**Background**

Builders of ball-screw axes, lifts and feeders need a compact AC servo motor with a built-in holding brake and encoder. It must keep a vertical axis up when the power fails. A components maker will build 10,000 a year. It has press, moulding, machining, winding, sheet-metal and assembly lines, and regular suppliers of castings, forgings, extrusions, sintered and rubber parts, springs, coatings and electronics.

**Goals**

- 1 kW: 3.18 N m at 3,000 rpm, 11.8 N m peak, 4,500 rpm at most.
- The brake holds the rated torque without power, even at its weakest.
- The shaft bears 340 N across it at the key's middle and 200 N along it. Bearings last 20,000 h at 3,000 rpm.
- Rotor inertia at most 3 kg cm²; balance G2.5 with half a key.
- Mass at most 6.5 kg.
- Factory cost at most 150 euros.
- The encoder can be changed without opening the motor or brake.

**Constraints**

- Flange 86 mm square, pilot 80 h7 and 3 mm high, four M6 bolts on a 100 mm circle, put in from behind.
- Shaft end 16 h6, 30 mm long, ending 35 mm in front of the flange face; key 5 x 5 x 25, M5 end thread.
- At most 240 mm behind the flange face. Body at most 88 mm square; cable exits within 62 mm of the axis.
- Amplifier: 200 V three-phase, 24 A for 3 s. Brake supply: 90 V DC.
- Encoder: 5 V, three differential pairs, 2,000 periods a turn with index, and commutation signals at power-up.
- Both leads leave the top face toward the flange end, where the cable duct runs. Their plugs suit the harness: four, two and nine ways on a 4.2 mm grid.
- Air at 40 °C, on an aluminium plate 305 x 305 x 12 mm; winding within class F (155 °C).
- Oil at the shaft; IP55 apart from the plugs.

---

**What the shaft and the stop ask for**

1,000 W at 3,000 rpm is 1,000 / 314 = 3.18 N m. Three cases size the motor: that torque for good, 11.8 N m for 3 s, and a stop with the power off, when the brake alone holds the axis.

The side load sizes the front bearing. It acts 33.5 mm in front of that bearing's middle, and the bearings stand 159.8 mm apart. The front one carries 340 x 193.3 / 159.8 = 411 N, the rear one 71 N.

**Order along the axis**

From the flange back come bearing, motor, brake, rear bearing and encoder. With the brake in front of the motor, its wires would have to pass the stator, which fills the bore. Behind, all power wiring shares one room between winding and brake.

The body has a front bracket to 27 mm, a frame to 109, a brake housing to 174, an end shield to 183 and a cover to 216. Four M4 x 170 screws tie everything up to the shield together. Spigots centre the joints and dowels take the torque. The screws get only 1.6 N m, about 2 kN each, because the aluminium outgrows them as it warms; I estimate another 2 kN from that.

The flange bolts go in from behind, so each corner of the body has a flute. An M6 cap head, 10 mm across, clears the root by about 1 mm.

**Torque within the inertia limit**

The rotor is 46 mm across and the core 72 mm long, with an air gap of 0.5 mm. Rated torque is then a shear of 3.18 / (2π x 0.023² x 0.072) = 13 kPa on the rotor, reasonable without a fan. As a solid steel cylinder this rotor has 2.5 kg cm². One of 54 mm, shortened for the same torque, has 3.4 and breaks the limit. Ferrite magnets have about a third of neodymium's flux, and a core three times as long would fill 216 of the 240 mm, so the magnets are neodymium.

Twelve teeth face eight poles, and each tooth carries its own coil of 23 turns of 0.9 mm wire. A distributed winding would have to span a pole at each end, 2π x 30 / 8 = 24 mm, against about 10 mm round one tooth. It costs copper, heat and a coil-insertion step. Here a nozzle winds straight on to the insulated core.

Twelve slots and eight poles cog every 15 degrees. Three rows of magnets, each set on by 5 degrees, cancel the main part of that. One sintered ring with three keyways serves all three rows. A glass-fibre band holds the magnets.

I estimate 3.6 N m at 6.7 A with the winding at 136 °C. The end insulators are therefore PPS and the slot wedges glass polyester.

**Bearings that last 20,000 hours**

The front bearing, a 6204, is locked both ways and takes the shaft's axial load: 200 N plus 60 N of preload at worst. With 411 N across it the equivalent load is about 710 N, and (12.7 / 0.71)³ million turns make roughly 32,000 h at 3,000 rpm. A 6004 has the same bore, but reaches only some 15,000 h. The rear 6202 slides against a wave washer, so that the shaft can grow; an O-ring in its seat keeps the outer ring from creeping round.

**Holding without power**

Six springs of about 45 N each press an armature on a friction disc, and the disc on a fixed plate. The lining runs from 47 to 60 mm across, a mean radius of 26.9 mm. With friction down to 0.25 and springs 10 % weak, two faces hold 2 x 0.25 x 246 x 0.0269 = 3.3 N m. One face would hold half of that and drop the load.

The disc is brake lining throughout, which keeps it light, and floats on a splined hub. Three spacers, picked by length, set the gap to 0.15 mm. The 90 V coil takes about 10 W. Hot and at low voltage I expect it to pull in across 0.27 mm, which leaves about 0.1 mm for wear.

**An encoder that ignores the motor's heat**

A code disc fixed straight to the motor shaft is cheaper. But it sits 183.5 mm behind the locked bearing, and over 60 K steel and aluminium part by 11.5e-6 x 183.5 x 60 = 0.13 mm. That is nearly half of the optical gap of 0.3 mm, before end play.

So the encoder is a unit with two small bearings of its own. One screw clamps its spindle on the shaft's tail, and a thin spring-steel tether keeps it from turning. Three screws release the whole unit. The spindle clamps at any angle, and slots in the tether trim the zero by 10 degrees each way.

**Leads, and a seam under the outlet**

The power cores enter the room between the winding and the partition at 125 mm. The lead must leave toward the flange, so its outlet reaches forward over the seam at 109 mm. A small saddle presses the gasket across that seam and 3 mm beyond, which closes the seal on the housing alone. Pads round the screws stand on metal, set the squeeze and keep the nose from lifting. The encoder's outlet is turned 40 degrees, so that its lead passes the power outlet.

Low outlets with moulded bushes stay 55.2 mm from the axis. The spigots have O-rings, the tie screws bonded seals, the outlets blind threads, and the shaft a lip seal with its open side toward the oil.

**Processes that fit 10,000 a year and 150 euros**

Front bracket, housing, shield, cover and outlets are die-cast in A380. Ribs, pockets and cored holes come with the die, and only joint faces, seats, spigots and some of the holes are cut; milling these shapes from solid would spend the cost target on chips. Walls have draft, except the top faces of housing and cover, which a slide forms, and machined faces carry 0.5 mm of stock.

The frame has one section from end to end, so it is a 6063 extrusion with the tie holes included, sawn and bored. An iron frame would add about 1,750 mm² x 82 mm x 4.5 g/cm³ = 0.65 kg and use up the mass limit before any casting changes.

Laminations are stamped. Rotor rings and brake hub are sintered, with only their bores ground. Bearings, seals, magnets, plugs and optics are bought.

**Order of assembly and service**

The rotor goes into the front bracket, and the wound stator slides over it. The lead is wired in the open brake housing. As the housing goes on, its socket takes three tabs on the stator's link board. A dowel standing 9 mm proud enters first, since the tabs engage over 7 mm. Then come hub, springs, spacers, armature, disc and plate; the disc drops on to the hub before the plate closes the brake.

Shield and tie screws follow, then the encoder, tested beforehand. Its cores make one loop under the cover, so the cover lifts far enough to unplug them.

**Check against the brief**

- Rated and peak torque: to be tested. I estimate 3.6 N m at 6.7 A and 12 N m at 24 A; the peak has hardly any margin. If it falls short, the slots have room for 25 turns.
- 4,500 rpm: to be tested. I expect about 145 V between lines at no load, within the amplifier's 200 V; the winding's drop under load must be worked out.
- Holding torque: met by calculation, 3.3 against 3.18 N m with weak springs and poor friction, and about 3.25 once 0.1 mm of wear has eased the springs. The margin is thin and the wear allowance small, so both need a test. If the torque falls short, it needs stronger springs, and a magnet to lift them.
- Shaft loads and bearing life: met by calculation, about 32,000 h at the front bearing. At the 19.4 mm relief under it, the side load bends the shaft with 340 x 33.5 / 717 = 16 MPa; even tripled by the notch, that is far below C45's fatigue limit of some 250 MPa. Grease life is to be tested.
- Inertia: to be tested; estimate 2.4 kg cm² with the brake. Balance: to be tested on each rotor, trimmed with two dabs of putty.
- Mass: met, 5.85 against 6.5 kg.
- Cost: not costed; suppliers' quotes and the factory's own work must be summed first. Die castings, the extrusion, sintered parts and direct winding serve it.
- Encoder change: met, by the cover's four screws and three more.
- Encoder signals: to be tested. The disc has 2,000 lines, an index and commutation tracks; the board is to send the commutation first, then the count and index on the same three pairs. Its line driver and logic aren't in the model yet and must be added.
- Flange and shaft end: met as drawn, with pilot 80 x 3 mm, M6 holes on 100 mm, and shaft 16 x 30 mm with its key and M5 thread. The drawings must add h7 and h6.
- Length, body and cable exits: met, 216 mm, 86 mm square (0.1 mm more with paint) and 55.2 mm, against 240, 88 and 62.
- Amplifier, brake and encoder supplies: met for the 90 V coil and the 5 V optics; the amplifier's part hangs on the torque and speed tests. The plug's contacts carry 13 A for good; their warming at 24 A for 3 s is to be tested.
- Lead direction and plugs: met, with 4, 2 and 9 ways, and the encoder's lead slanting 40 degrees to the axis. The price is a seal across a seam.
- Winding temperature: to be tested. I estimate 136 °C, but 152 °C on a bare, unpainted plate, close to the limit. If it runs hotter, the winding must be potted.
- IP55: to be tested; the plugs are open.

design.py (build123d, millimetres) builds the pieces and their assembly, and ends with product, the parts list, where each made piece names the folder of its shop programs. Its other words: bodies: what moves as one, the first standing still; joins: how the copies of a body hold; joints: a tree, each at 0 in the pose drawn; after: joints that move first; stops: copies that meet at the end of a range; springs: their two ends; cables: drawn only; order: each copy with the way it comes from, and how far; show: about six seconds of the product at work; stands: false if it is held, hung or bolted down; mounted: what a wall, door or bench holds; in_place: wound, tied or threaded where it sits; yearly: how many are made in a year; spec: the ratings, loads, sizes and flows of such a product; drives: what moves each axis; tools: tool points with their payload. Part 1 of 3:

FILE: design.py
"""AC servo motor, 1 kW, 86 mm flange, with a spring-applied holding brake and an optical encoder.

Pieces are built with z along the shaft toward the rear and y up. A name that ends in _AT is a distance from the flange face.
"""
import functools
import math

from build123d import *


# ---- Body
SIDE = 86
FLUTE, FLUTE_R, LOBE_R = 28.5, 9, 2.5  # corner flutes clear the mounting bolts: wall from the axis, root radius, radius of the lobes beside them
FRAME_AT, HOUSING_AT, SHIELD_AT, COVER_AT, LENGTH = 27, 109, 174, 183, 216
STOCK, CAST_R = 0.5, 0.8  # on the machined faces of the die castings, and in their inside corners
LEAD_IN, EDGE = 0.5, 0.3  # chamfers
FIT, SPIGOT_PLAY = 0.02, 0.08  # play on the diameter: of a close fit, and of a spigot in its register

# ---- Flange: pilot and bolt circle of IEC 60072 FF100, for M6 bolts
FLANGE_T, FLANGE_R, FLANGE_DRAFT = 7, 6, 1.75
BOLT_CIRCLE, BOLT_HOLE = 100, 6.6
PILOT_D, PILOT_H, PILOT_INSIDE = 80, 3, 75
BOSS_D, RIB_W, POCKET_DEPTH, POCKET_R = 44, 10, 6, 1.2

# ---- Joints of the body
SPIGOT_D, SPIGOT_L, SPIGOT_INSIDE = 78, 3.5, 74.8
CORD, GLAND_H, GLAND_L = 1, 0.8, 1.4  # O-ring, and its gland at the mouth of each register
LOBE_X, LOBE_Y = 37, 22.5  # middle of a lobe
TIE_SPOTS = [(LOBE_X, LOBE_Y), (-LOBE_Y, LOBE_X), (-LOBE_X, -LOBE_Y), (LOBE_Y, -LOBE_X)]
COVER_SPOTS = [(-x, y) for x, y in TIE_SPOTS]
VOID_X, VOID_Y, VOID_D, VOID_DEPTH, WEB_DEPTH, LOBE_HOLE = 38.9, 16, 3.5, 18, 10, 5.7  # two cored holes in each lobe keep the castings' walls even
VOID_SPOTS = [(math.copysign(VOID_X if abs(x) == LOBE_X else VOID_Y, x), math.copysign(VOID_Y if abs(x) == LOBE_X else VOID_X, y)) for x, y in TIE_SPOTS + COVER_SPOTS]
DOWEL_SPOT = COVER_SPOTS[3]
DOWEL_D, DOWEL_L, DOWEL_PROUD, DOWEL_DEPTH, DOWEL_SLIP = 6, 10, 3, 8, 6.1
GUIDE_L = 16  # the frame's dowel leads the brake housing before the phase tabs meet their socket
GUIDE_PROUD = GUIDE_L - DOWEL_L + DOWEL_PROUD
TIE_L, TIE_HOLE, TIE_SINK_D, TIE_SINK, TIE_THREAD_AT, TIE_THREAD = 170, 4.5, 7.5, 5.6, 17, 10.5
TIE_SEAL = (7.2, 5.6, 4.1, 1)  # bonded seal under each tie screw's head: outside, ring's bore, lip's bore, thickness
TAP_DRILL = {2: 1.6, 2.5: 2.05, 3: 2.5, 4: 3.3, 5: 4.2}
PITCH = {2: 0.4, 2.5: 0.45, 3: 0.5, 4: 0.7, 5: 0.8}

# ---- Seal and bearings: bore, outside, width, inner ring's outside, outer ring's inside, ball
SEAL_BORE, SEAL_D, SEAL_W = 20, 35, 7
SEAL_SEAT_AT, SEAL_LIP_D = 4, 31
FRONT_BEARING, FRONT_BEARING_AT = (20, 47, 14, 28.6, 40, 8), 6  # 6204
REAR_BEARING, REAR_BEARING_AT = (15, 35, 11, 21.4, 29, 6), 167.3  # 6202
ENCODER_BEARING = (12, 21, 5, 14.9, 18.1, 2.4)  # 6801
CREEP_RING_AT, CREEP_GROOVE_D = REAR_BEARING_AT + REAR_BEARING[2] / 2, 36.7  # an O-ring in the rear seat lets the outer ring slide, but not creep round
BORE_CLIP_T, BORE_GROOVE_D, BORE_GROOVE_W = 1.75, 49.5, 1.85  # DIN 472 47 x 1.75
SHAFT_CLIP_T, SHAFT_GROOVE_D, SHAFT_GROOVE_W = 1.2, 19, 1.3  # DIN 471 20 x 1.2
WAVE_OD, WAVE_ID, WAVE_T, WAVE_H = 34.6, 29, 0.4, 1.7  # 3 free: it preloads the pair with 60 N
FRONT_HUB_D, FRONT_HUB_END, FRONT_WALL_AT = 54, 24, 6.5
FRONT_RIBS, FRONT_RIB_H, REAR_RIBS, REAR_RIB_H, INNER_RIB_W, RIB_ROOT_R = 8, 13, 6, 8, 3.2, 0.6
RIB_HOLLOW = (8.6, 6.6, 7)  # length, width, depth
COLLAR_AT = FRONT_BEARING_AT + FRONT_BEARING[2]

# ---- Stator: 12 teeth, wound by a nozzle from the bore; 3.6 N m at 6.7 A and 12 N m at 24 A with warm magnets
STATOR_AT, STATOR_D, STATOR_BORE, STATOR_STOP_D = 33, SPIGOT_D, 47, 76
SHEET, SHEETS, SHRINK_FIT = 0.5, 144, 0.09
STATOR_PIN_D, STATOR_PIN_L, STATOR_PIN_SPOT = 3, 10, (0, -38.2)  # keys the core to the frame, whose grip fades as it warms
STACK = SHEET * SHEETS
TEETH, TOOTH_W, TOOTH_ROOT = 12, 6.2, 34.3
SLOT_FROM, SLOT_R, SLOT_FLOOR_R, SLOT_MOUTH = 24.9, 0.5, 5, 2.4
PEG_CIRCLE, PEG_HOLE, PEG_L = 71, 2, 2.5
PEG_PLAY, PEG_TAPER = 0.3, 0.2  # on the diameter; the play takes up the scatter of the moulding's shrinkage between the three pegs
INSULATOR_D, INSULATOR_BORE, INSULATOR_WALL, INSULATOR_H = 73.2, 47.5, 1.2, 8.5
INSULATOR_T, CROWN_H, INSULATOR_POCKET = 2.5, 0.8, (9, 3.4, 1.8)  # the pocket cores each tooth: length, width, depth
LUG_W, LUG_ANGLES = 3, (45, 135, 285)  # they locate the link board, one way only
LINER_T = 0.35
LINER_PROUD = INSULATOR_T  # the creepage from wire to core is 2.8 at the slot's ends
WEDGE_W, WEDGE_T, WEDGE_BLADE_T, WEDGE_BLADE_TO, WEDGE_PROUD = 5.4, 0.6, 1, 34.9, 7.5  # its head laps the liner's lips, for 2.4 of creepage; its blade parts the two phases
COIL_FROM, COIL_TO, NOZZLE_LANE = 25.7, 33.8, 2.2  # the nozzle is 1.8 wide; beside its lane is room for 25 turns
TURNS, WIRE_D = 23, 0.9  # 0.99 over the enamel; 0.45 ohm a phase
HALF_PITCH = math.radians(180 / TEETH)

# ---- Link board on the winding, and the socket in the brake housing that its tabs enter
LINK_BOARD_AT, LINK_BOARD_D, LINK_BOARD_BORE = STATOR_AT + STACK + INSULATOR_H, 72.4, 26.4
WIRE_END_R, WIRE_END_Y, WIRE_END_HOLE, WIRE_END_PROUD = 31.5, 2.8, 1.2, 0.6
PHASE_STARTS = (150, 120, 90)  # first tooth of U, V and W; every third tooth follows
TAB_W, TAB_T, TAB_H, TAB_LEG_PITCH, TAB_HOLE = 6.3, 0.8, 8.5, 5, 1.4  # IEC 61210 tabs
TAB_PITCH, TAB_Y = 5.5, 18
PHASE_SOCKET, PHASE_SOCKET_Y, PHASE_CORE_Z = (18.5, 12.5, 8.5), 19.5, 5.5  # width, height, depth; its middle; where the cores leave it
PHASE_EAR_T, PHASE_SCREW_SPOTS = 2.5, [(-12.5, PHASE_SOCKET_Y), (12.5, PHASE_SOCKET_Y)]

# ---- Shaft: the end is 16 h6 with a DIN 6885 key, and a 60 degree tapped centre after DIN 332
SHAFT_D, SHAFT_OUT, SHAFT_END_L = 16, 35, 30
END_THREAD, END_THREAD_L, END_SINK = 5, 12.5, 8.8
KEY, KEY_FROM_END, KEY_ANGLE = (5, 25, 3), 2, 215  # width, length, depth of the keyway
COLLAR_D, CORE_SEAT_D, NECK_D, HUB_SEAT_D, TAIL_D = 27, 24, 23, 20, 8
CORE_KEY, HUB_KEY = (5, 40, 3), (4, 8, 2.5)  # light keys: the bond and the press fit carry the torque with them
BALANCE_POCKET, BALANCE_PITCH = (5, 11.5, 5), 55  # two pockets in line with the core's key offset its weight: width, length, depth
RELIEF, BEARING_FIT, KEY_FIT = 0.3, 0.01, 0.03  # the keyways are P9
TAIL_AT, TAIL_L, TAIL_THREAD, CENTRE_D = 180.5, 10, 8, 4.5

# ---- Rotor: 8 poles on 3 rings, each ring set on from the last against cogging; magnetised after banding
CORE_D, ROTOR_D, BAND_T, BOND = 39, 46, 0.3, 0.05
POLES, ROWS, ROW_SKEW, MAGNET_W, ROW_GAP = 8, 3, 5, 14, 0.2
ROW_L, POLE_RIB_W, POLE_RIB_H = STACK / ROWS, 0.95, 0.6  # the magnets lie between ribs
CORE_KEYWAY, CORE_KEY_PLAY = 2.3, 0.04
CORE_KEYWAY_STEP = 3 * 360 / POLES - ROW_SKEW  # a ring has a keyway for each row
PUNCH_LAND = 0.2  # at the foot of a pressed chamfer
PUTTY_R, PUTTY_ANGLE, PUTTY = 16.5, 240, (4, 9, 2)  # trims each rotor to grade G2.5, with half an output key

# ---- Brake: 273 N on two faces hold 5.1 N m at a friction of 0.35, and 3.3 N m at 0.25 with springs 10 % weak.
#      Hot and 10 % short of volts, the magnet still pulls in across a gap of 0.27
PARTITION_AT, BRAKE_AT, PARTITION_HOLE = 125, 129, 26
BRAKE_D, BRAKE_BORE, BRAKE_H, BRAKE_PILOT_L = 75, 28, 25, 4
WINDOW_IN, WINDOW_OUT, WINDOW_DEPTH, POTTING_T = 44, 59, 21, 0.5
BOBBIN_D, BOBBIN_BORE, BOBBIN_H, BOBBIN_WALL, BOBBIN_DRAFT = 58.6, 44.2, 20.3, 0.8, 0.1
BOBBIN_ROOT_R, BOBBIN_MOUTH_R = 0.5, 1  # where tube and flanges meet: on the coil's side, and at the bore's mouths
GATE_FLAT = 0.4  # deep, on the flanges' rims: it leaves the gate's vestige 0.6 of room to the magnet's wall
SPOUT_D, SPOUT_BORE, SPOUT_L = 4.9, 3.1, 9  # takes the coil's leads through the magnet and the partition
BRAKE_COIL_D, BRAKE_COIL_BORE = 57.8, BOBBIN_BORE + 2 * (BOBBIN_WALL + BOBBIN_DRAFT)
BRAKE_SCREW_CIRCLE, BRAKE_THREAD = 36, 10
SPRINGS, SPRING_CIRCLE, SPRING_POCKET, SPRING_DEPTH = 6, 67, 5.8, 18
SPRING_D, SPRING_WIRE, SPRING_COILS, SPRING_FREE = 5.6, 1, 13, 23.8  # 45.5 N each, fitted
BRAKE_GAP = 0.15  # the spacers come in lengths 0.02 apart, and are picked to give this within 0.02
ARMATURE_T, DISC_T, PLATE_T = 3.8, 4, 3.8  # the plates are ground from 4 mm strip
PLATE_D, PLATE_BORE, DISC_D, LINING_BORE, DISC_RELIEF = 74.6, 33, 60, 47, 0.4
SPACER_CIRCLE, SPACER_D, SPACER_BORE, SPACER_PLAY, SPACER_SEAT, SPACER_THREAD = 67, 6, 3.2, 0.2, 2, 9
SPACER_L = SPACER_SEAT + BRAKE_GAP + ARMATURE_T + DISC_T
SPLINES, SPLINE_ROOT, SPLINE_TIP, SPLINE_W, SPLINE_PLAY = 12, 28, 32, 3.6, 0.06  # with the armature's notches, the braked shaft rocks 0.8 degrees
HUB_AT, HUB_L, HUB_LEAD_IN, HUB_KEYWAY, HUB_KEY_PLAY = 155, 9.5, 0.8, 1.8, 0.02
POLE_FACE_AT = BRAKE_AT + BRAKE_H
WINDOW_AT, ARMATURE_AT, PLATE_AT = POLE_FACE_AT - WINDOW_DEPTH, POLE_FACE_AT + BRAKE_GAP, POLE_FACE_AT - SPACER_SEAT + SPACER_L
COIL_LEAD_R, COIL_LEAD_HOLE, PARTITION_LEAD_HOLE = (WINDOW_IN + WINDOW_OUT) / 4, 5, 7
EARTH_SPOT, EARTH_ANGLE, EARTH_BOSS_D, EARTH_BOSS_H = (-27, 6), 65, 9, 2.5  # the screw's head stays 3 clear of the link board

# ---- End shield and cover
REAR_INSET, HOUSING_TAPER, COVER_TAPER = 0.2, 0.7, 0.5  # the shield and cover stand in from the housing; draft of housing and cover, a side
COVER_EDGE_R = 1.5
SHIELD_T = COVER_AT - SHIELD_AT
PLATFORM_D, PLATFORM_H, SHIELD_HOLE = 79.2, 2, 27.5
RIM_D, RIM_BORE, RIM_H = 71, 59, 3  # carries the encoder's tether
REAR_HUB_D, REAR_HUB_OUT, SHIELD_WALL = 42, 7, 4
COVER_GASKET_T, COVER_GASKET_SQUEEZE = 1, 0.2  # the cover's bosses stop on the platform
COVER_WALL, COVER_FLOOR, COVER_LUG, COVER_SINK_D, COVER_HOLE = 3, 2.5, 4.5, 6.2, 3.4
COVER_BOSS_R, COVER_PAD = 5.2, (22, 7, 22)  # the pad under the outlet: width, thickness, length
COVER_MOUTH_AT = COVER_AT + COVER_GASKET_T - COVER_GASKET_SQUEEZE
COVER_L = LENGTH - COVER_MOUTH_AT

# ---- Encoder: a unit on its own two bearings, which rides on the shaft's tail
PLATFORM_AT = COVER_AT + PLATFORM_H
TETHER_AT, TETHER_T = PLATFORM_AT + RIM_H, 0.3  # keeps the unit from turning, and follows the shaft's growth, end play and run-out
TETHER_SIDE, TETHER_R, TETHER_BORE, TETHER_SCREW_X = 44, 6, 28, 25.5
LEAF_W, LEAF_SLOT, LEAF_NECK_W, EAR_W = 1.2, (31, 1.5), 5.5, 7.4
ZERO_CIRCLE, ZERO_SLOT_W, ZERO_SWING = 65, 3.4, 20  # the hub is clamped at any angle to the magnets; the tether's two slots then trim the zero
BASE_AT, BASE_D, BASE_T, BASE_RECESS, BASE_HUB_D = TAIL_AT + 1, 57, 4, 1, 26
BASE_SHOULDER_D, BASE_SHOULDER_L = 19, 1.5  # between the bearings
BASE_L = 2 * ENCODER_BEARING[2] + BASE_SHOULDER_L
PAD_FROM, PAD_CUTTER, PAD_ANGLE = 23.2, 10, 20  # two pads for the tether stand between milled reliefs
HOLDER_AT = BASE_AT + BASE_L
HOLDER_D, HOLDER_WALL, HOLDER_H = 54, 1.5, 11
POST_CIRCLE, POST_D, POST_HOLE = 48.6, 5.2, 2.7
TRACK_R, OPTIC_ANGLE = 17, 330
SHELF_W, SHELF_FROM, SHELF_T, SHELF_TOP = 16, 13, 2, 9.3
CODE_D, CODE_BORE, CODE_T = 42, 16, 1
DISC_HUB_D, DISC_HUB_FLANGE, DISC_HUB_SHOULDER_D, DISC_HUB_L = 22, 2.5, 14, 27.5
NOSE_D, NOSE_L, NOSE_FLATS, NOSE_FLATS_L = 9.5, 4.5, 8, 2  # a key on the flats turns the hub to its zero, and holds it while the screw is tightened
TAIL_SEAT_L, HUB_SCREW_Z, HUB_SCREW_SINK_D = 11, 15, 6
CARRIER_T, DETECTOR_H, DETECTOR_SCREW_Y = 1, 3.2, 7.3
CODE_GAP = 0.3  # set by the hub's shoulder on the bearing beside the disc
CODE_AT = HOLDER_AT + DETECTOR_H + CODE_GAP
DETECTOR_PINS, DETECTOR_PITCH, DETECTOR_PIN_R, DETECTOR_PIN_HOLE = 8, 1.27, 23.2, 0.65
LED_PITCH, LED_PIN_HOLE = 2.54, 0.9
BOARD_AT, BOARD_D, BOARD_BORE, BOARD_T = HOLDER_AT + HOLDER_H, 56, 10.2, 1.6
SOCKET_WAYS, SOCKET_PITCH, SOCKET_Y, SOCKET_PIN_HOLE = 9, 2, 12, 0.75  # JST PH, side entry

# ---- Outlets and leads
OUTLET_H, OUTLET_ROOM_H, OUTLET_SEAT, OUTLET_SINK_D, OUTLET_HOLE, OUTLET_HOLE_DRAFT = 11, 9.2, 1.5, 5.3, 2.9, 0.15
OUTLET_THREAD, OUTLET_DRILL = 4.1, 4.8  # blind, so that no water gets in by the screws
OUTLET_EDGE_R, OUTLET_GASKET_T, OUTLET_GASKET_SQUEEZE = 0.8, 1.5, 0.35  # 50 Shore A: it still seals over a step of 0.2 between frame and housing
WAY_D, WAY_DRAFT, GROMMET_BORE, GROMMET_L, GROMMET_FLANGE = 9, 3.5, 7, 6.5, (10, 0.7)  # the cores' way through the wall
POWER_AT, POWER_SCREW_X, POWER_WAY_Y = 116.5, 11.5, 2
POWER_FOOT = [(10.8, -16), (15.5, -13), (15.5, 8), (13.5, 9.5)]  # right half, from the nose back
POWER_HUMP_W, POWER_TOP_W, POWER_WING_H, POWER_BLEND_R, POWER_TOP_R = 21.2, 15.6, 4.2, 2.5, 1.5
POWER_STOP = (12, 5.2, 1.5)  # length, width and middle of a pad round each screw: it stands on the housing, so that the nose can't lift
POWER_WINDOW = (20, 5.8, -2)  # in the gasket: clears a pad, and leaves lands that two small screws can squeeze
POWER_BUSH_Y, POWER_ROOM = -13.5, (10.4, 7)  # front of the bush's pocket; width and rear end of the room
SADDLE, SADDLE_Y, SADDLE_PLAY = (13.4, 5.6, 4.5), -7.3, 0.4  # presses the gasket across the seam and 3 beyond, so that the way is sealed all round on the housing
GRIP_RIB_W, GRIP_RIB_PITCH, GRIP_BITE = 1.2, 3, 0.6  # the saddle's two ribs and the outlet's one clamp the lead's jacket
SIGNAL_AT, SIGNAL_TURN, SIGNAL_SCREW_X = 203, 40, 7.7  # turned so that its lead passes the power outlet
SIGNAL_FOOT = [(7.5, -12), (13.3, -1.4), (13.3, 2.4), (2, 11)]
SIGNAL_SHOULDER, SIGNAL_SHOULDER_H = [(6.8, -11), (12.3, -1.1), (12.3, 2.1), (1.7, 10.1)], 8.5
SIGNAL_TOP = [(5.6, -10.6), (9.9, -1), (9.9, 1.6), (1.5, 8)]
SIGNAL_BUSH_Y, SIGNAL_ROOM = -8.8, (8.2, 4.6)
LEAD_D, BUSH_H, BUSH_NECK, BUSH_FLANGE = 7, 9.6, (9.6, 4), (11.8, 3)  # width and length of the neck's notch and of the flange
BUSH_SQUEEZE = 0.5  # across the neck
TAPE_W, SIGNAL_TAPE_Y = 9, -13.5
OUTLET_LIFT = OUTLET_GASKET_T - OUTLET_GASKET_SQUEEZE
LEAD_RISE = OUTLET_LIFT + BUSH_H / 2

ON_BASE = (Align.CENTER, Align.CENTER, Align.MIN)


def polar(r, degrees):
    return r * math.cos(math.radians(degrees)), r * math.sin(math.radians(degrees))


def circle_of(d, count, first):
    return [polar(d / 2, first + k * 360 / count) for k in range(count)]


def row_of(count, pitch):
    return [(k - (count - 1) / 2) * pitch for k in range(count)]


def level(z):
    return Plane.XY.offset(z)


BOLT_SPOTS = circle_of(BOLT_CIRCLE, 4, 45)
ROOT_SPOTS = circle_of(FRONT_BEARING[4] + 0.2, 4, 45)
PEG_SPOTS = circle_of(PEG_CIRCLE, 3, 90)
BRAKE_SCREW_SPOTS = circle_of(BRAKE_SCREW_CIRCLE, 3, 30)
SPRING_SPOTS = circle_of(SPRING_CIRCLE, SPRINGS, 30)
SPACER_SPOTS = circle_of(SPACER_CIRCLE, 3, 0)
ZERO_SPOTS = circle_of(ZERO_CIRCLE, 2, 90)
TETHER_SPOTS = circle_of(2 * TETHER_SCREW_X, 2, 0)
POST_SPOTS = circle_of(POST_CIRCLE, 3, 30)
OPTIC = Rot(0, 0, OPTIC_ANGLE)
DETECTOR_SCREW_SPOTS = [tuple((OPTIC * Pos(TRACK_R, y)).position)[:2] for y in (-DETECTOR_SCREW_Y, DETECTOR_SCREW_Y)]
DETECTOR_PIN_SPOTS = [tuple((OPTIC * Pos(DETECTOR_PIN_R, y)).position)[:2] for y in row_of(DETECTOR_PINS, DETECTOR_PITCH)]
LED_PIN_SPOTS = [polar(TRACK_R + x, OPTIC_ANGLE) for x in row_of(2, LED_PITCH)]
SOCKET_PIN_SPOTS = [(x, SOCKET_Y) for x in row_of(SOCKET_WAYS, SOCKET_PITCH)]
WIRE_END_SPOTS = {tooth: [tuple((Rot(0, 0, tooth) * Pos(WIRE_END_R, y)).position)[:2] for y in (-WIRE_END_Y, WIRE_END_Y)] for tooth in range(0, 360, 360 // TEETH)}  # start and finish of each coil
TAB_XS = row_of(len(PHASE_STARTS), TAB_PITCH)
TAB_LEG_SPOTS = [[(x, TAB_Y + y) for y in row_of(2, TAB_LEG_PITCH)] for x in TAB_XS]

# Where the outlets stand on housing and cover: z up from the top face, the nose toward -y.
POWER_PAD = Plane((0, SIDE / 2, POWER_AT - HOUSING_AT), x_dir=(-1, 0, 0), z_dir=(0, 1, 0))
POWER_WAY = Plane(POWER_PAD.location * Pos(0, POWER_WAY_Y))
SIGNAL_PAD = Plane((0, SIDE / 2 - REAR_INSET, SIGNAL_AT - COVER_MOUTH_AT), x_dir=(-math.cos(math.radians(SIGNAL_TURN)), 0, -math.sin(math.radians(SIGNAL_TURN))), z_dir=(0, 1, 0))


# ======== Sketches that several pieces share

def section(points):
    """Half a section to revolve, from (radius, z) corners; a third number rounds that corner."""
    with BuildSketch(Plane.XZ) as half:
        Polygon(*[p[:2] for p in points], align=None)
        for r, z, radius in (p for p in points if len(p) == 3):
            fillet(half.vertices().sort_by_distance((r, z, 0))[0], radius)
    return half.sketch


def body_outline(z=0, inset=0.0, top_inset=None):
    """The fluted square of the body. The top face, which a slide of the die forms, may go without the draft of the others."""
    half, wall = SIDE / 2 - inset, FLUTE - inset
    top = half if top_inset is None else SIDE / 2 - top_inset
    with BuildSketch(level(z)) as outline:
        Polygon((-half, -half), (half, -half), (half, top), (-half, top), align=None)
        with GridLocations(2 * wall + SIDE, 2 * wall + SIDE, 2, 2):
            RectangleRounded(SIDE, SIDE, FLUTE_R + inset, mode=Mode.SUBTRACT)
        fillet([v for v in outline.vertices() if max(abs(v.X), abs(v.Y)) > half - 0.01], max(LOBE_R - inset, 1.8))
    return outline.sketch


def symmetric(half, z=0, radius=1.0):
    """An outline with rounded corners, from the corners of its right half."""
    with BuildSketch(level(z)) as outline:
        Polygon(*half, *[(-x, y) for x, y in half[::-1]], align=None)
        fillet(outline.vertices(), radius)
    return outline.sketch


def spigot_line(root, way):
    """A spigot that stands on the face at z = root, from its end outward, as the lathe leaves it."""
    r, end = (SPIGOT_D - SPIGOT_PLAY) / 2, root + way * SPIGOT_L
    return [(SPIGOT_INSIDE / 2 - 1, end), (r - LEAD_IN, end), (r, end - way * LEAD_IN), (r, root), (SIDE * 0.65, root)]


def register_line(mouth, way):
    """The O-ring's gland, the lead-in and the bore that take a spigot, from the mouth inward."""
    r, floor = SPIGOT_D / 2, mouth + way * GLAND_L
    return [(r + GLAND_H + 0.2, mouth), (r + GLAND_H, mouth + way * 0.3), (r + GLAND_H, floor), (r + 0.2, floor), (r, floor + way * 0.3), (r, mouth + way * (SPIGOT_L + 0.4))]


def cast_spigot(d, root, way, length):
    """A spigot as cast, with its stock, draft and root fillet."""
    return within([(d / 2 + 0.4, root + way * (length + STOCK)), (d / 2 + 0.6, root + way * STOCK, 0.6), (d / 2 + 1.4, root + way * STOCK), (d / 2 + 1.4, root)])


def beyond(line, z):
    """What a turned line takes off, out to the level z."""
    return section([*line, (line[-1][0], z), (line[0][0], z)])


def within(line):
    """What a bored line takes out."""
    return section([*line, (0, line[-1][1]), (0, line[0][1])])


def blind_hole(d, depth, thread=0):
    """A hole below z = 0 that ends in the drill's point; a tapped one has its major diameter as deep as the thread."""
    core = TAP_DRILL[d] if thread else d
    wall = [(d / 2, 0), (d / 2, -thread), (core / 2, -thread)] if thread else [(d / 2, 0)]
    with BuildPart() as hole:
        revolve(section([(0, 0), *wall, (core / 2, -depth), (0, -depth - core / 2 * math.tan(math.radians(20)))]), Axis.Z)
    return hole.part


def pressed_chamfer(d, z, way, size):
    """What a punch's lip takes off the edge of a sintered piece at z: of a bore if d is positive, of the rim if it is negative."""
    r, into = abs(d) / 2, math.copysign(1, d)
    return section([(r + into * (PUNCH_LAND + size), z), (r + into * PUNCH_LAND, z + way * size), (r - into, z + way * size), (r - into, z)])


def keyed_bore(d, width, depth, angles=(0,)):
    with BuildSketch() as bore:
        Circle(d / 2)
        for angle in angles:
            with Locations(Rot(0, 0, angle)):
                RectangleRounded(d / 2 + depth, width, EDGE, align=(Align.MIN, Align.CENTER))
    return bore.sketch


def dowel_seat():
    """Drilled, and reamed to within half a millimetre of the drill's point."""
    with BuildPart() as seat:
        add(blind_hole(DOWEL_D - 0.2, DOWEL_DEPTH))
        Cylinder(DOWEL_D / 2, DOWEL_DEPTH - 0.5, align=(Align.CENTER, Align.CENTER, Align.MAX))
    return seat.part


def cored_hole(d, depth, blind=True):
    """What a pin of the die leaves below z = 0; a short pin has more draft than a long one."""
    slope = 0.1 / math.sqrt(depth)
    with BuildPart() as hole:
        revolve(within([(d / 2 + slope, 1), (d / 2 - slope * depth, -depth)]), Axis.Z)
        if blind:
            fillet(hole.edges().group_by(Axis.Z)[0], 0.6)
    return hole.part


def boss(d, height):
    """Hangs from z = 0, with draft and a root fillet."""
    with BuildPart() as stud:
        revolve(within([(d / 2, -height), (d / 2 + 0.3, 0, CAST_R), (d / 2 + 1.5, 0), (d / 2 + 1.5, 1)]), Axis.Z)
    return stud.part


def pin_webs(z):
    """In the die a web ties each slender pin to the stout one beside it"""
    with BuildSketch(level(z)) as webs:
        for lobe, void in zip(TIE_SPOTS + COVER_SPOTS, VOID_SPOTS):
            SlotCenterPoint((Vector(lobe) + Vector(void)) / 2, void, 2.6)
    return webs.sketch


def lead_way(pad):
    """The way for a lead's cores through the wall under an outlet"""
    with BuildPart() as way:
        with BuildSketch(pad):
            Circle(WAY_D / 2)
        extrude(amount=-8, taper=WAY_DRAFT)
    return way.part


def from_front(spots, z):
    return [Location((x, y, z), (180, 0, 0)) for x, y in spots]


def from_rear(spots, z):
    return [Location((x, y, z)) for x, y in spots]


# ======== Front bracket: z = 0 is the flange face

FRONT_FACE_LINE = [(SEAL_D / 2 - 1, -PILOT_H), (PILOT_D / 2 - LEAD_IN, -PILOT_H), (PILOT_D / 2, LEAD_IN - PILOT_H), (PILOT_D / 2, 0), (SIDE * 0.72, 0)]
SEAL_BORE_LINE = [(SEAL_D / 2 + 0.4, -PILOT_H), (SEAL_D / 2, 1 - PILOT_H), (SEAL_D / 2, SEAL_SEAT_AT), (SEAL_LIP_D / 2, SEAL_SEAT_AT)]
FRONT_SPIGOT_LINE = spigot_line(FRAME_AT, 1)
FRONT_SEAT_LINE = [(FRONT_BEARING[1] / 2 + LEAD_IN, FRONT_HUB_END), ((FRONT_BEARING[1] + FIT) / 2, FRONT_HUB_END - LEAD_IN), ((FRONT_BEARING[1] + FIT) / 2, FRONT_BEARING_AT),
                   (FRONT_BEARING[4] / 2 + 0.5, FRONT_BEARING_AT), (FRONT_BEARING[4] / 2, FRONT_BEARING_AT - 0.5), (SEAL_LIP_D / 2, FRONT_BEARING_AT - 0.5), (SEAL_LIP_D / 2, SEAL_SEAT_AT - 1)]


@functools.cache
def front_bracket_casting():
    nose, end = -PILOT_H - STOCK, FRAME_AT + SPIGOT_L + STOCK
    with BuildPart() as casting:
        with BuildSketch(level(FLANGE_T)):
            RectangleRounded(SIDE, SIDE, FLANGE_R)
        extrude(amount=-FLANGE_T - STOCK, taper=FLANGE_DRAFT)
        extrude(body_outline(FLANGE_T), amount=FRAME_AT + STOCK - FLANGE_T, taper=1.1)
        revolve(cast_spigot(PILOT_D, 0, -1, PILOT_H), Axis.Z)
        revolve(cast_spigot(SPIGOT_D, FRAME_AT, 1, SPIGOT_L), Axis.Z)
        with BuildSketch(level(nose)) as pockets:
            Circle(PILOT_INSIDE / 2)
            Circle(BOSS_D / 2, mode=Mode.SUBTRACT)
            for turn in (45, -45):
                Rectangle(SIDE, RIB_W, rotation=turn, mode=Mode.SUBTRACT)
            fillet(pockets.vertices(), POCKET_R)
        extrude(amount=POCKET_DEPTH + STOCK, taper=4, mode=Mode.SUBTRACT)
        fillet(casting.edges().filter_by_position(Axis.Z, POCKET_DEPTH - PILOT_H - 0.01, POCKET_DEPTH - PILOT_H + 0.01), RIB_ROOT_R)
        # the room for the winding's head round the bearing's hub, and the cored bore
        seat, hub = FRONT_BEARING[1] / 2, FRONT_HUB_D / 2
        revolve(within([(SEAL_D / 2 - 0.3, nose), (SEAL_D / 2 - 0.8, SEAL_SEAT_AT - STOCK, 0.8), (SEAL_LIP_D / 2 - 0.3, SEAL_SEAT_AT - STOCK), (SEAL_LIP_D / 2 - 0.7, FRONT_BEARING_AT + 0.3),
                        (seat - 1.05, FRONT_BEARING_AT + 0.3, 0.8), (seat - 0.3, FRONT_HUB_END), (hub, FRONT_HUB_END), (hub + 0.75, FRONT_WALL_AT, 1),
                        (SPIGOT_INSIDE / 2 - 0.55, FRONT_WALL_AT, 0.8), (SPIGOT_INSIDE / 2, end)]), Axis.Z, mode=Mode.SUBTRACT)
        with BuildSketch(level(FRONT_WALL_AT - 0.5)):  # ribs tie the hub to the wall
            with PolarLocations((hub + SPIGOT_INSIDE / 2) / 2, FRONT_RIBS, 180 / FRONT_RIBS):
                Rectangle(SPIGOT_INSIDE / 2 - hub + 2.6, INNER_RIB_W)
        extrude(amount=FRONT_RIB_H, taper=2.7)
        fillet(casting.edges(Select.NEW), RIB_ROOT_R)
        with BuildPart(mode=Mode.SUBTRACT) as hollows:  # the wide ribs and their roots are cored from behind
            with BuildSketch(level(FRONT_WALL_AT + 1)):
                with PolarLocations((hub + SPIGOT_INSIDE / 2) / 2 + 0.15, 4, 45):
                    RectangleRounded(*RIB_HOLLOW[:2], POCKET_R)
            extrude(amount=-RIB_HOLLOW[2], taper=3)
            fillet(hollows.edges().group_by(Axis.Z)[0], RIB_ROOT_R)
        with Locations(*from_rear(ROOT_SPOTS, FRONT_BEARING_AT + 0.3)):
            add(cored_hole(2.8, 2), mode=Mode.SUBTRACT)
        back = FRAME_AT + STOCK
        for spots, z, d, floor in ((VOID_SPOTS, back, VOID_D, back - VOID_DEPTH), (COVER_SPOTS, back, LOBE_HOLE, FLANGE_T / 2),
                                   (TIE_SPOTS, back, LOBE_HOLE, TIE_THREAD_AT), (TIE_SPOTS, TIE_THREAD_AT, TAP_DRILL[4] - 0.3, TIE_THREAD_AT - TIE_THREAD - 1)):
            with Locations(*from_rear(spots, z)):
                add(cored_hole(d, z - floor), mode=Mode.SUBTRACT)
        extrude(pin_webs(back), amount=-WEB_DEPTH, taper=2, mode=Mode.SUBTRACT)
    return casting.part


def make_front_bracket():
    with BuildPart() as bracket:
        add(front_bracket_casting())
        revolve(beyond(FRONT_FACE_LINE, -PILOT_H - 1), Axis.Z, mode=Mode.SUBTRACT)
        revolve(beyond(FRONT_SPIGOT_LINE, FRAME_AT + SPIGOT_L + 1), Axis.Z, mode=Mode.SUBTRACT)
        revolve(within(SEAL_BORE_LINE), Axis.Z, mode=Mode.SUBTRACT)
        revolve(within(FRONT_SEAT_LINE), Axis.Z, mode=Mode.SUBTRACT)
        with Locations((0, 0, COLLAR_AT)):
            Cylinder(BORE_GROOVE_D / 2, BORE_GROOVE_W, align=ON_BASE, mode=Mode.SUBTRACT)
        with Locations(*from_front(BOLT_SPOTS, 0)):
            CounterSinkHole(BOLT_HOLE / 2, BOLT_HOLE / 2 + 0.3, FLANGE_T + 1, 90)
        with Locations(*from_rear(TIE_SPOTS, TIE_THREAD_AT)):
            add(blind_hole(4, TIE_THREAD + 2, TIE_THREAD), mode=Mode.SUBTRACT)
        with Locations((*DOWEL_SPOT, FRAME_AT)):
            add(dowel_seat(), mode=Mode.SUBTRACT)
    return bracket.part


# ======== Frame: z = 0 is its front face

FRAME_L, FRAME_HOLE = HOUSING_AT - FRAME_AT, 5  # the holes for the tie screws are extruded
STATOR_Z = STATOR_AT - FRAME_AT
STATOR_PIN_Z = FRAME_L - SPIGOT_L - 0.3 - STATOR_PIN_L  # the housing's spigot shuts the pin in
FRAME_FRONT_LINE = [*register_line(0, 1), (STATOR_STOP_D / 2, SPIGOT_L + 0.4), (STATOR_STOP_D / 2, STATOR_Z)]
FRAME_REAR_LINE = [*register_line(FRAME_L, -1)[:-1], (STATOR_D / 2, STATOR_Z)]


def make_frame():
    with BuildPart() as frame:
        extrude(body_outline(), amount=FRAME_L)
        chamfer(frame.faces().filter_by(Plane.XY).edges(), EDGE)  # its ends stand a little proud of the drafted castings
        with Locations(*from_rear(TIE_SPOTS, FRAME_L)):
            Hole(FRAME_HOLE / 2)
        revolve(within(FRAME_FRONT_LINE), Axis.Z, mode=Mode.SUBTRACT)
        revolve(within(FRAME_REAR_LINE), Axis.Z, mode=Mode.SUBTRACT)
        with Locations((*DOWEL_SPOT, FRAME_L)):
            add(dowel_seat(), mode=Mode.SUBTRACT)
        with Locations(*from_front([DOWEL_SPOT], 0)):
            add(blind_hole(DOWEL_SLIP, DOWEL_PROUD + 0.5), mode=Mode.SUBTRACT)
        with Locations((*STATOR_PIN_SPOT, STATOR_PIN_Z)):  # groove for the stator's pin
            Cylinder(STATOR_PIN_D / 2, FRAME_L, align=ON_BASE, mode=Mode.SUBTRACT)
    return frame.part


# ======== Brake housing: z = 0 is its front face

HOUSING_L = SHIELD_AT - HOUSING_AT
PARTITION_Z, BRAKE_Z = PARTITION_AT - HOUSING_AT, BRAKE_AT - HOUSING_AT
HOUSING_SPIGOT_LINE = spigot_line(0, -1)
HOUSING_REGISTER_LINE = [*register_line(HOUSING_L, -1), (SPIGOT_D / 2 - 1, HOUSING_L - SPIGOT_L - 1.4)]
BRAKE_SEAT_LINE = [(BRAKE_D / 2, BRAKE_Z + BRAKE_PILOT_L + 1), (BRAKE_D / 2, BRAKE_Z), (PARTITION_HOLE / 2 - 1, BRAKE_Z)]


@functools.cache
def housing_room():
    """Room for the winding's ends, the hole in the partition, and the brake's room behind it"""
    step = BRAKE_Z + BRAKE_PILOT_L
    with BuildPart() as room:
        revolve(within([(SPIGOT_INSIDE / 2, -SPIGOT_L - STOCK), (SPIGOT_INSIDE / 2 - 0.7, PARTITION_Z, 1.5), (PARTITION_HOLE / 2 + 0.4, PARTITION_Z), (PARTITION_HOLE / 2, BRAKE_Z + STOCK),
                        (BRAKE_D / 2 - 0.6, BRAKE_Z + STOCK, 0.8), (BRAKE_D / 2 - 0.3, step), (BRAKE_D / 2 + 0.2, step + LEAD_IN), (SPIGOT_D / 2 - 0.25, HOUSING_L + STOCK)]), Axis.Z)
    return room.part


@functools.cache
def brake_housing_casting():
    end = HOUSING_L + STOCK
    with BuildPart() as casting:
        loft([body_outline(-STOCK, HOUSING_TAPER, 0), body_outline(end)])
        revolve(cast_spigot(SPIGOT_D, 0, -1, SPIGOT_L), Axis.Z)
        add(housing_room(), mode=Mode.SUBTRACT)
        with Locations((*EARTH_SPOT, PARTITION_Z)):  # boss for the earth screw
            add(boss(EARTH_BOSS_D, EARTH_BOSS_H))
        add(lead_way(POWER_WAY), mode=Mode.SUBTRACT)
        with Locations(*from_front(TIE_SPOTS + COVER_SPOTS, -STOCK), *from_rear(TIE_SPOTS + COVER_SPOTS, end)):  # the tie screws pass through four of these
            add(cored_hole(LOBE_HOLE, HOUSING_L / 2 + STOCK, blind=False), mode=Mode.SUBTRACT)
        with Locations(*from_front(VOID_SPOTS, -STOCK)):
            add(cored_hole(VOID_D, VOID_DEPTH), mode=Mode.SUBTRACT)
        extrude(pin_webs(-STOCK), amount=WEB_DEPTH, taper=2, mode=Mode.SUBTRACT)
    return casting.part


def make_brake_housing():
    with BuildPart() as housing:
        add(brake_housing_casting())
        revolve(beyond(HOUSING_SPIGOT_LINE, -SPIGOT_L - 1), Axis.Z, mode=Mode.SUBTRACT)
        split(bisect_by=level(HOUSING_L), keep=Keep.BOTTOM)
        revolve(within(HOUSING_REGISTER_LINE), Axis.Z, mode=Mode.SUBTRACT)
        revolve(within(BRAKE_SEAT_LINE[:-1]), Axis.Z, mode=Mode.SUBTRACT)
        with Locations(*from_rear(BRAKE_SCREW_SPOTS, BRAKE_Z)):
            Hole(TIE_HOLE / 2)
        with Locations((COIL_LEAD_R, 0, BRAKE_Z)):
            Hole(PARTITION_LEAD_HOLE / 2)
        with Locations(*from_rear(PHASE_SCREW_SPOTS, BRAKE_Z)):
            Hole(3 / 2)  # M3
        with Locations((*EARTH_SPOT, BRAKE_Z)):
            Hole(4 / 2)  # M4
        with Locations((*DOWEL_SPOT, HOUSING_L)):
            add(dowel_seat(), mode=Mode.SUBTRACT)
        with Locations(*from_front([DOWEL_SPOT], 0)):
            add(blind_hole(DOWEL_SLIP, GUIDE_PROUD + 0.5), mode=Mode.SUBTRACT)
        with Locations(POWER_PAD), GridLocations(2 * POWER_SCREW_X, 1, 2, 1):
            add(blind_hole(2.5, OUTLET_DRILL, OUTLET_THREAD), mode=Mode.SUBTRACT)
    return housing.part


# ======== End shield: z = 0 is its front face

PLATFORM_Z = SHIELD_T + PLATFORM_H
RIM_Z, CREEP_GROOVE_Z = PLATFORM_Z + RIM_H, CREEP_RING_AT - SHIELD_AT - GLAND_L / 2
WAVE_SEAT_Z = REAR_BEARING_AT + REAR_BEARING[2] + WAVE_H - SHIELD_AT
SHIELD_SPIGOT_LINE = spigot_line(0, -1)
REAR_SEAT_LINE = [(REAR_BEARING[1] / 2 + LEAD_IN, -REAR_HUB_OUT), (REAR_BEARING[1] / 2 + FIT / 2, LEAD_IN - REAR_HUB_OUT), (REAR_BEARING[1] / 2 + FIT / 2, WAVE_SEAT_Z),
                  (SHIELD_HOLE / 2, WAVE_SEAT_Z), (SHIELD_HOLE / 2, PLATFORM_Z + 1)]
SHIELD_REAR_LINE = [(RIM_BORE / 2 - 1.5, RIM_Z), (RIM_D / 2 - EDGE, RIM_Z), (RIM_D / 2, RIM_Z - EDGE), (RIM_D / 2, PLATFORM_Z),
                    (PLATFORM_D / 2 - EDGE, PLATFORM_Z), (PLATFORM_D / 2, PLATFORM_Z - EDGE), (PLATFORM_D / 2, SHIELD_T), (SIDE * 0.65, SHIELD_T)]


@functools.cache
def end_shield_casting():
    nose, back, floor = -SPIGOT_L - STOCK, SHIELD_T + STOCK, PLATFORM_Z - SHIELD_WALL
    top, seat, hub = RIM_Z + STOCK, REAR_BEARING[1] / 2, REAR_HUB_D / 2
    with BuildPart() as casting:
        extrude(body_outline(back, REAR_INSET), amount=-SHIELD_T - 2 * STOCK, taper=1.6)
        revolve(cast_spigot(SPIGOT_D, 0, -1, SPIGOT_L), Axis.Z)
        revolve(cast_spigot(PLATFORM_D, SHIELD_T, 1, PLATFORM_H), Axis.Z)
        revolve(cast_spigot(RIM_D, PLATFORM_Z, 1, RIM_H), Axis.Z)
        # the ribbed hollow round the bearing's hub, and the cored bore
        revolve(within([(SPIGOT_INSIDE / 2, nose), (SPIGOT_INSIDE / 2 - 0.6, floor, 1.5), (hub + 1, floor)]), Axis.Z, mode=Mode.SUBTRACT)
        revolve(within([(hub, -REAR_HUB_OUT), (hub + 0.7, floor - 1), (hub + 1.7, floor)]), Axis.Z)
        with BuildSketch(level(floor)):
            with PolarLocations((hub + SPIGOT_INSIDE / 2) / 2, REAR_RIBS):
                Rectangle(SPIGOT_INSIDE / 2 - hub + 1.6, INNER_RIB_W)
        extrude(amount=-REAR_RIB_H, taper=3.4)
        fillet(casting.edges(Select.NEW), RIB_ROOT_R)
        revolve(within([(seat - 0.3, -REAR_HUB_OUT), (seat - 0.95, WAVE_SEAT_Z - STOCK, 0.8), (SHIELD_HOLE / 2 - 0.3, WAVE_SEAT_Z - STOCK), (SHIELD_HOLE / 2 - 0.7, PLATFORM_Z),
                        (RIM_BORE / 2 - 0.35, PLATFORM_Z, CAST_R), (RIM_BORE / 2, top)]), Axis.Z, mode=Mode.SUBTRACT)
        for places, d, depth in ((from_front(VOID_SPOTS, -STOCK), VOID_D, 6), (from_front(COVER_SPOTS, -STOCK), LOBE_HOLE, DOWEL_PROUD + STOCK), (from_rear(TIE_SPOTS, back), TIE_SINK_D - 1, TIE_SINK)):
            with Locations(*places):
                add(cored_hole(d, depth), mode=Mode.SUBTRACT)
    return casting.part


def make_end_shield():
    with BuildPart() as shield:
        add(end_shield_casting())
        revolve(beyond(SHIELD_SPIGOT_LINE, -SPIGOT_L - 1), Axis.Z, mode=Mode.SUBTRACT)
        revolve(beyond(SHIELD_REAR_LINE, RIM_Z + 1), Axis.Z, mode=Mode.SUBTRACT)
        revolve(within(REAR_SEAT_LINE), Axis.Z, mode=Mode.SUBTRACT)
        with Locations((0, 0, CREEP_GROOVE_Z)):
            Cylinder(CREEP_GROOVE_D / 2, GLAND_L, align=ON_BASE, mode=Mode.SUBTRACT)
        with Locations(*from_rear(TIE_SPOTS, PLATFORM_Z)):
            CounterBoreHole(TIE_HOLE / 2, TIE_SINK_D / 2, TIE_SINK + PLATFORM_H)
        with Locations(*from_rear(COVER_SPOTS + ZERO_SPOTS, PLATFORM_Z)):
            Hole(3 / 2)  # M3
        with Locations(*from_front([DOWEL_SPOT], 0)):
            add(blind_hole(DOWEL_SLIP, DOWEL_PROUD + 0.3), mode=Mode.SUBTRACT)
    return shield.part


# ======== Encoder cover: z = 0 is its mouth

@functools.cache
def cover_room():
    """The hollow, between the four screw bosses and the outlet's pad"""
    with BuildPart() as room:
        with BuildSketch() as mouth:
            add(body_outline(0, REAR_INSET + COVER_WALL))
            for x, y in COVER_SPOTS:
                with Locations((x + math.copysign(5, x), y + math.copysign(5, y))):
                    RectangleRounded(2 * COVER_BOSS_R + 10, 2 * COVER_BOSS_R + 10, COVER_BOSS_R, mode=Mode.SUBTRACT)
            for amount in (-2, 2):  # rounds the corners beside the bosses
                offset(amount=amount)
        extrude(amount=COVER_L - COVER_FLOOR, taper=1.75)
        fillet(room.edges().group_by(Axis.Z)[-1], CAST_R)
        with BuildSketch(level(COVER_L)):
            with Locations((0, SIDE / 2)):
                RectangleRounded(COVER_PAD[0], 2 * COVER_PAD[1], 2)
        extrude(amount=-COVER_PAD[2], taper=2, mode=Mode.SUBTRACT)
        for root in ((0, SIDE / 2 - COVER_PAD[1], COVER_L - COVER_FLOOR), (0, SIDE / 2 - COVER_WALL, COVER_L - COVER_PAD[2])):
            fillet(room.edges().sort_by_distance(root)[0], RIB_ROOT_R)
        revolve(within([(PLATFORM_D / 2 + 0.35, 0), (PLATFORM_D / 2 + 0.15, PLATFORM_AT - COVER_MOUTH_AT)]), Axis.Z)
    return room.part

@functools.cache
def encoder_cover_casting():
    with BuildPart() as casting:
        loft([body_outline(0, REAR_INSET), body_outline(COVER_L, REAR_INSET + COVER_TAPER, REAR_INSET)])
        fillet(casting.edges().group_by(Axis.Z)[-1], COVER_EDGE_R)
        add(cover_room(), mode=Mode.SUBTRACT)
        with Locations(*from_rear(COVER_SPOTS, COVER_LUG)):  # wells for the screws
            Cone(COVER_SINK_D / 2, COVER_SINK_D / 2 + 0.85, COVER_L - COVER_LUG, align=ON_BASE, mode=Mode.SUBTRACT)
        with Locations(*COVER_SPOTS):
            Cone(COVER_HOLE / 2 + 0.35, COVER_HOLE / 2, COVER_LUG, align=ON_BASE, mode=Mode.SUBTRACT)
        add(lead_way(SIGNAL_PAD), mode=Mode.SUBTRACT)
    return casting.part


def make_encoder_cover():
    with BuildPart() as cover:
        add(encoder_cover_casting())
        with Locations(SIGNAL_PAD), GridLocations(2 * SIGNAL_SCREW_X, 1, 2, 1):
            add(blind_hole(2.5, OUTLET_DRILL, OUTLET_THREAD), mode=Mode.SUBTRACT)
    return cover.part


def make_cover_gasket():
    with BuildPart() as gasket:
        with BuildSketch():
            add(body_outline(0, REAR_INSET))
            Circle(PLATFORM_D / 2 + 0.1, mode=Mode.SUBTRACT)
            with Locations(*COVER_SPOTS):
                Circle(COVER_HOLE / 2, mode=Mode.SUBTRACT)
        extrude(amount=COVER_GASKET_T)
    return gasket.part


# ======== Outlets: z = 0 is the underside, the origin lies between the screws

def arch(width, height, radius, y):
    """A doorway with draft, standing on z = 0 in the plane at y."""
    with BuildSketch(Plane.XZ.offset(-y)) as door:
        Trapezoid(width, height, 87, align=(Align.CENTER, Align.MIN))
        fillet(door.vertices().group_by(Axis.Y)[-1], radius)
    return door.sketch


@functools.cache
def outlet_room(bush_y, room_size, screw_x):
    """What the core forms in an outlet: the notch and pocket for the bush, the room for the cores, and the screw holes"""
    width, rear = room_size
    with BuildPart() as room:
        with BuildSketch():
            with Locations((0, bush_y - 0.3)):
                Rectangle(BUSH_FLANGE[0], BUSH_FLANGE[1] + 0.6, align=(Align.CENTER, Align.MIN))
        extrude(amount=OUTLET_ROOM_H, taper=3)
        fillet(room.edges().filter_by(Axis.Y).group_by(Axis.Z)[-1], 3)
        with BuildPart():
            with BuildSketch():
                with Locations((0, bush_y + 1)):
                    RectangleRounded(width, rear - bush_y - 1, 1.5, align=(Align.CENTER, Align.MIN))
            extrude(amount=OUTLET_ROOM_H - 0.6, taper=3.2)
            fillet(edges().group_by(Axis.Z)[-1], CAST_R)
        extrude(arch(BUSH_NECK[0], OUTLET_ROOM_H - 0.05, 4, bush_y + 0.6), amount=BUSH_NECK[1] + 1)
        with GridLocations(2 * screw_x, 1, 2, 1):
            Cone(OUTLET_HOLE / 2 + OUTLET_HOLE_DRAFT, OUTLET_HOLE / 2, OUTLET_SEAT, align=ON_BASE)
    return room.part


def screw_wells(screw_x):
    with BuildPart() as wells:
        with Locations((0, 0, OUTLET_SEAT)), GridLocations(2 * screw_x, 1, 2, 1):
            Cone(OUTLET_SINK_D / 2, OUTLET_SINK_D / 2 + 0.27, OUTLET_H - OUTLET_SEAT, align=ON_BASE)
    return wells.part


def grip_rib(z, way):
    """Across the lead at y = 0: its tip lies at z, and it widens the given way."""
    half = GRIP_RIB_W / 2
    with BuildSketch(Plane.YZ) as rib:
        Polygon((-half, z), (half, z), (half + 0.4, z + 1.5 * way), (-half - 0.4, z + 1.5 * way), align=None)
        fillet(rib.vertices().filter_by(lambda v: abs(v.Y - z) < 0.01), 0.4)
    return rib.sketch


@functools.cache
def power_room():
    """The power outlet's room also has the saddle's pocket, and a rib that bites the lead"""
    with BuildPart() as room:
        add(outlet_room(POWER_BUSH_Y, POWER_ROOM, POWER_SCREW_X))
        with BuildSketch():
            with Locations((0, SADDLE_Y)):
                RectangleRounded(SADDLE[0] + SADDLE_PLAY, SADDLE[1] + SADDLE_PLAY, CAST_R)
        extrude(amount=SADDLE[2], taper=4)
        extrude(Pos(0, SADDLE_Y) * grip_rib((BUSH_H + LEAD_D) / 2 - GRIP_BITE, 1), amount=POWER_ROOM[0], both=True, mode=Mode.SUBTRACT)
    return room.part


def power_ovals(length, width, y):
    """An oval round each of the power outlet's screws, lying along the lead."""
    with BuildSketch() as ovals:
        with Locations((0, y)), GridLocations(2 * POWER_SCREW_X, 1, 2, 1):
            SlotOverall(length, width, rotation=90)
    return ovals.sketch


def make_power_outlet():
    with BuildPart() as outlet:
        with BuildSketch(Plane.XZ) as hump:  # its flanks blend into the wings
            half = [(SIDE / 2, 0), (SIDE / 2, POWER_WING_H), (POWER_HUMP_W / 2, POWER_WING_H), (POWER_TOP_W / 2, OUTLET_H)]
            Polygon(*half, *[(-x, z) for x, z in half[::-1]], align=None)
            fillet(hump.vertices().group_by(Axis.Y)[1].sort_by(Axis.X)[1:3], POWER_BLEND_R)
            fillet(hump.vertices().group_by(Axis.Y)[-1], POWER_TOP_R)
        extrude(amount=SIDE / 2, both=True)
        extrude(symmetric(POWER_FOOT), amount=OUTLET_H + 1, taper=2.5, mode=Mode.INTERSECT)
        walls = outlet.faces().filter_by(lambda face: face.bounding_box().min.Z < 0.01 < face.bounding_box().max.Z)
        fillet(walls.edges().filter_by(lambda edge: edge.bounding_box().min.Z > 1), OUTLET_EDGE_R)
        with BuildSketch():  # the pads pass through the gasket, and set its squeeze
            add(power_ovals(*POWER_STOP))
            with GridLocations(2 * POWER_SCREW_X, 1, 2, 1):
                Circle(OUTLET_HOLE / 2 + OUTLET_HOLE_DRAFT, mode=Mode.SUBTRACT)
        extrude(amount=-OUTLET_LIFT, taper=3)
        add(power_room(), mode=Mode.SUBTRACT)
        add(screw_wells(POWER_SCREW_X), mode=Mode.SUBTRACT)
    return outlet.part


def make_cord_saddle():
    """Stands on the gasket, under the power lead; the outlet's ledges press it down"""
    with BuildPart() as saddle:
        with BuildSketch():
            RectangleRounded(*SADDLE[:2], CAST_R)
        extrude(amount=SADDLE[2], taper=4)
        with BuildPart(mode=Mode.SUBTRACT):
            with BuildSketch(Plane.XZ):
                with Locations((0, BUSH_H / 2)):
                    Circle(LEAD_D / 2)
            extrude(amount=SADDLE[1], both=True)
            for y in row_of(2, GRIP_RIB_PITCH):
                extrude(Pos(0, y) * grip_rib((BUSH_H - LEAD_D) / 2 + GRIP_BITE, -1), amount=LEAD_D, both=True, mode=Mode.SUBTRACT)
    return saddle.part


def make_encoder_outlet():
    with BuildPart() as outlet:
        loft([symmetric(SIGNAL_FOOT, 0, 2.5), symmetric(SIGNAL_SHOULDER, SIGNAL_SHOULDER_H, 2.2), symmetric(SIGNAL_TOP, OUTLET_H, 2)], ruled=True)
        fillet(outlet.edges().group_by(Axis.Z)[-1], OUTLET_EDGE_R)
        add(outlet_room(SIGNAL_BUSH_Y, SIGNAL_ROOM, SIGNAL_SCREW_X), mode=Mode.SUBTRACT)
        add(screw_wells(SIGNAL_SCREW_X), mode=Mode.SUBTRACT)
    return outlet.part


def outlet_gasket_outline(foot, screw_x, way_y=0):
    with BuildSketch() as outline:
        add(symmetric([(x + 0.5, y + math.copysign(0.4, y)) for x, y in foot], radius=2.5))
        with Locations((0, way_y)):
            Circle(GROMMET_FLANGE[0] / 2, mode=Mode.SUBTRACT)
        with GridLocations(2 * screw_x, 1, 2, 1):
            Circle(POST_HOLE / 2, mode=Mode.SUBTRACT)  # for M2.5
    return outline.sketch


def make_power_gasket():
    with BuildPart() as gasket:
        extrude(outlet_gasket_outline(POWER_FOOT, POWER_SCREW_X, POWER_WAY_Y), amount=OUTLET_GASKET_T)
        extrude(power_ovals(*POWER_WINDOW), amount=OUTLET_GASKET_T, mode=Mode.SUBTRACT)
    return gasket.part


def make_encoder_gasket():
    with BuildPart() as gasket:
        extrude(outlet_gasket_outline(SIGNAL_FOOT, SIGNAL_SCREW_X), amount=OUTLET_GASKET_T)
    return gasket.part


def make_lead_bush():
    """Stands on z = 0 with its shoulder at y = 0. It is bonded to the lead's jacket, and the outlet squeezes it."""
    with BuildPart() as bush:
        extrude(arch(BUSH_NECK[0] + BUSH_SQUEEZE, BUSH_H, 4 + BUSH_SQUEEZE / 2, 0), amount=BUSH_NECK[1])
        extrude(arch(BUSH_FLANGE[0], BUSH_H, 3, 0), amount=-BUSH_FLANGE[1])
        with BuildSketch(Plane.XZ):
            with Locations((0, BUSH_H / 2)):
                Circle(LEAD_D / 2)
        extrude(amount=BUSH_NECK[1], both=True, mode=Mode.SUBTRACT)
    return bush.part


def make_way_grommet():
    """Lines the cores' way; its flange lies on z = 0, in the gasket's hole"""
    (flange, thick), tip = GROMMET_FLANGE, WAY_D / 2 - GROMMET_L * math.tan(math.radians(WAY_DRAFT))
    with BuildPart() as grommet:
        revolve(section([(GROMMET_BORE / 2, -GROMMET_L), (tip, -GROMMET_L), (WAY_D / 2, 0), (flange / 2, 0), (flange / 2, thick), (GROMMET_BORE / 2, thick, thick)]), Axis.Z)
    return grommet.part


# ======== Stator

def slot_half_width(x):
    return (x * math.sin(HALF_PITCH) - TOOTH_W / 2) / math.cos(HALF_PITCH)


SLOT_TO = TOOTH_ROOT * math.cos(HALF_PITCH) + TOOTH_W / 2 * math.sin(HALF_PITCH)
SLOT_CORNERS = [(SLOT_FROM, -slot_half_width(SLOT_FROM)), (SLOT_TO, -slot_half_width(SLOT_TO)), (TOOTH_ROOT / math.cos(HALF_PITCH), 0),
                (SLOT_TO, slot_half_width(SLOT_TO)), (SLOT_FROM, slot_half_width(SLOT_FROM))]


def slot_outline(mouth=True):
    """One slot between parallel teeth, lying along x. Its floor is square to each tooth, so that the turns lie in layers."""
    with BuildSketch() as slot:
        Polygon(*SLOT_CORNERS, align=None)
        fillet(slot.vertices().filter_by(lambda v: abs(v.Y) > 1), SLOT_R)
        fillet(slot.vertices().sort_by(Axis.X)[-1], SLOT_FLOOR_R)
        if mouth:
            with Locations((STATOR_BORE / 2, 0)):
                Rectangle(4, SLOT_MOUTH)
    return slot.sketch


def make_stator_lamination():
    with BuildPart() as lamination:
        with BuildSketch():
            Circle((STATOR_D + SHRINK_FIT) / 2)
            Circle(STATOR_BORE / 2, mode=Mode.SUBTRACT)
            with PolarLocations(0, TEETH, 180 / TEETH):
                add(slot_outline(), mode=Mode.SUBTRACT)
            with Locations(*PEG_SPOTS):
                Circle(PEG_HOLE / 2, mode=Mode.SUBTRACT)
            SlotCenterPoint((0, -STATOR_D / 2 - 1), STATOR_PIN_SPOT, STATOR_PIN_D, mode=Mode.SUBTRACT)  # clocks the stack, and takes the pin
        extrude(amount=SHEET)
    return lamination.part


def insulator_pockets():
    with BuildPart() as pockets:
        with BuildSketch():
            with PolarLocations((SLOT_FROM + TOOTH_ROOT) / 2 - 0.5, TEETH):
                RectangleRounded(*INSULATOR_POCKET[:2], 1)
        extrude(amount=INSULATOR_POCKET[2], taper=2)
    return pockets.part


def lug_places(z=0):
    return [Rot(0, 0, angle) * Pos((INSULATOR_D - INSULATOR_WALL) / 2, 0, z) for angle in LUG_ANGLES]
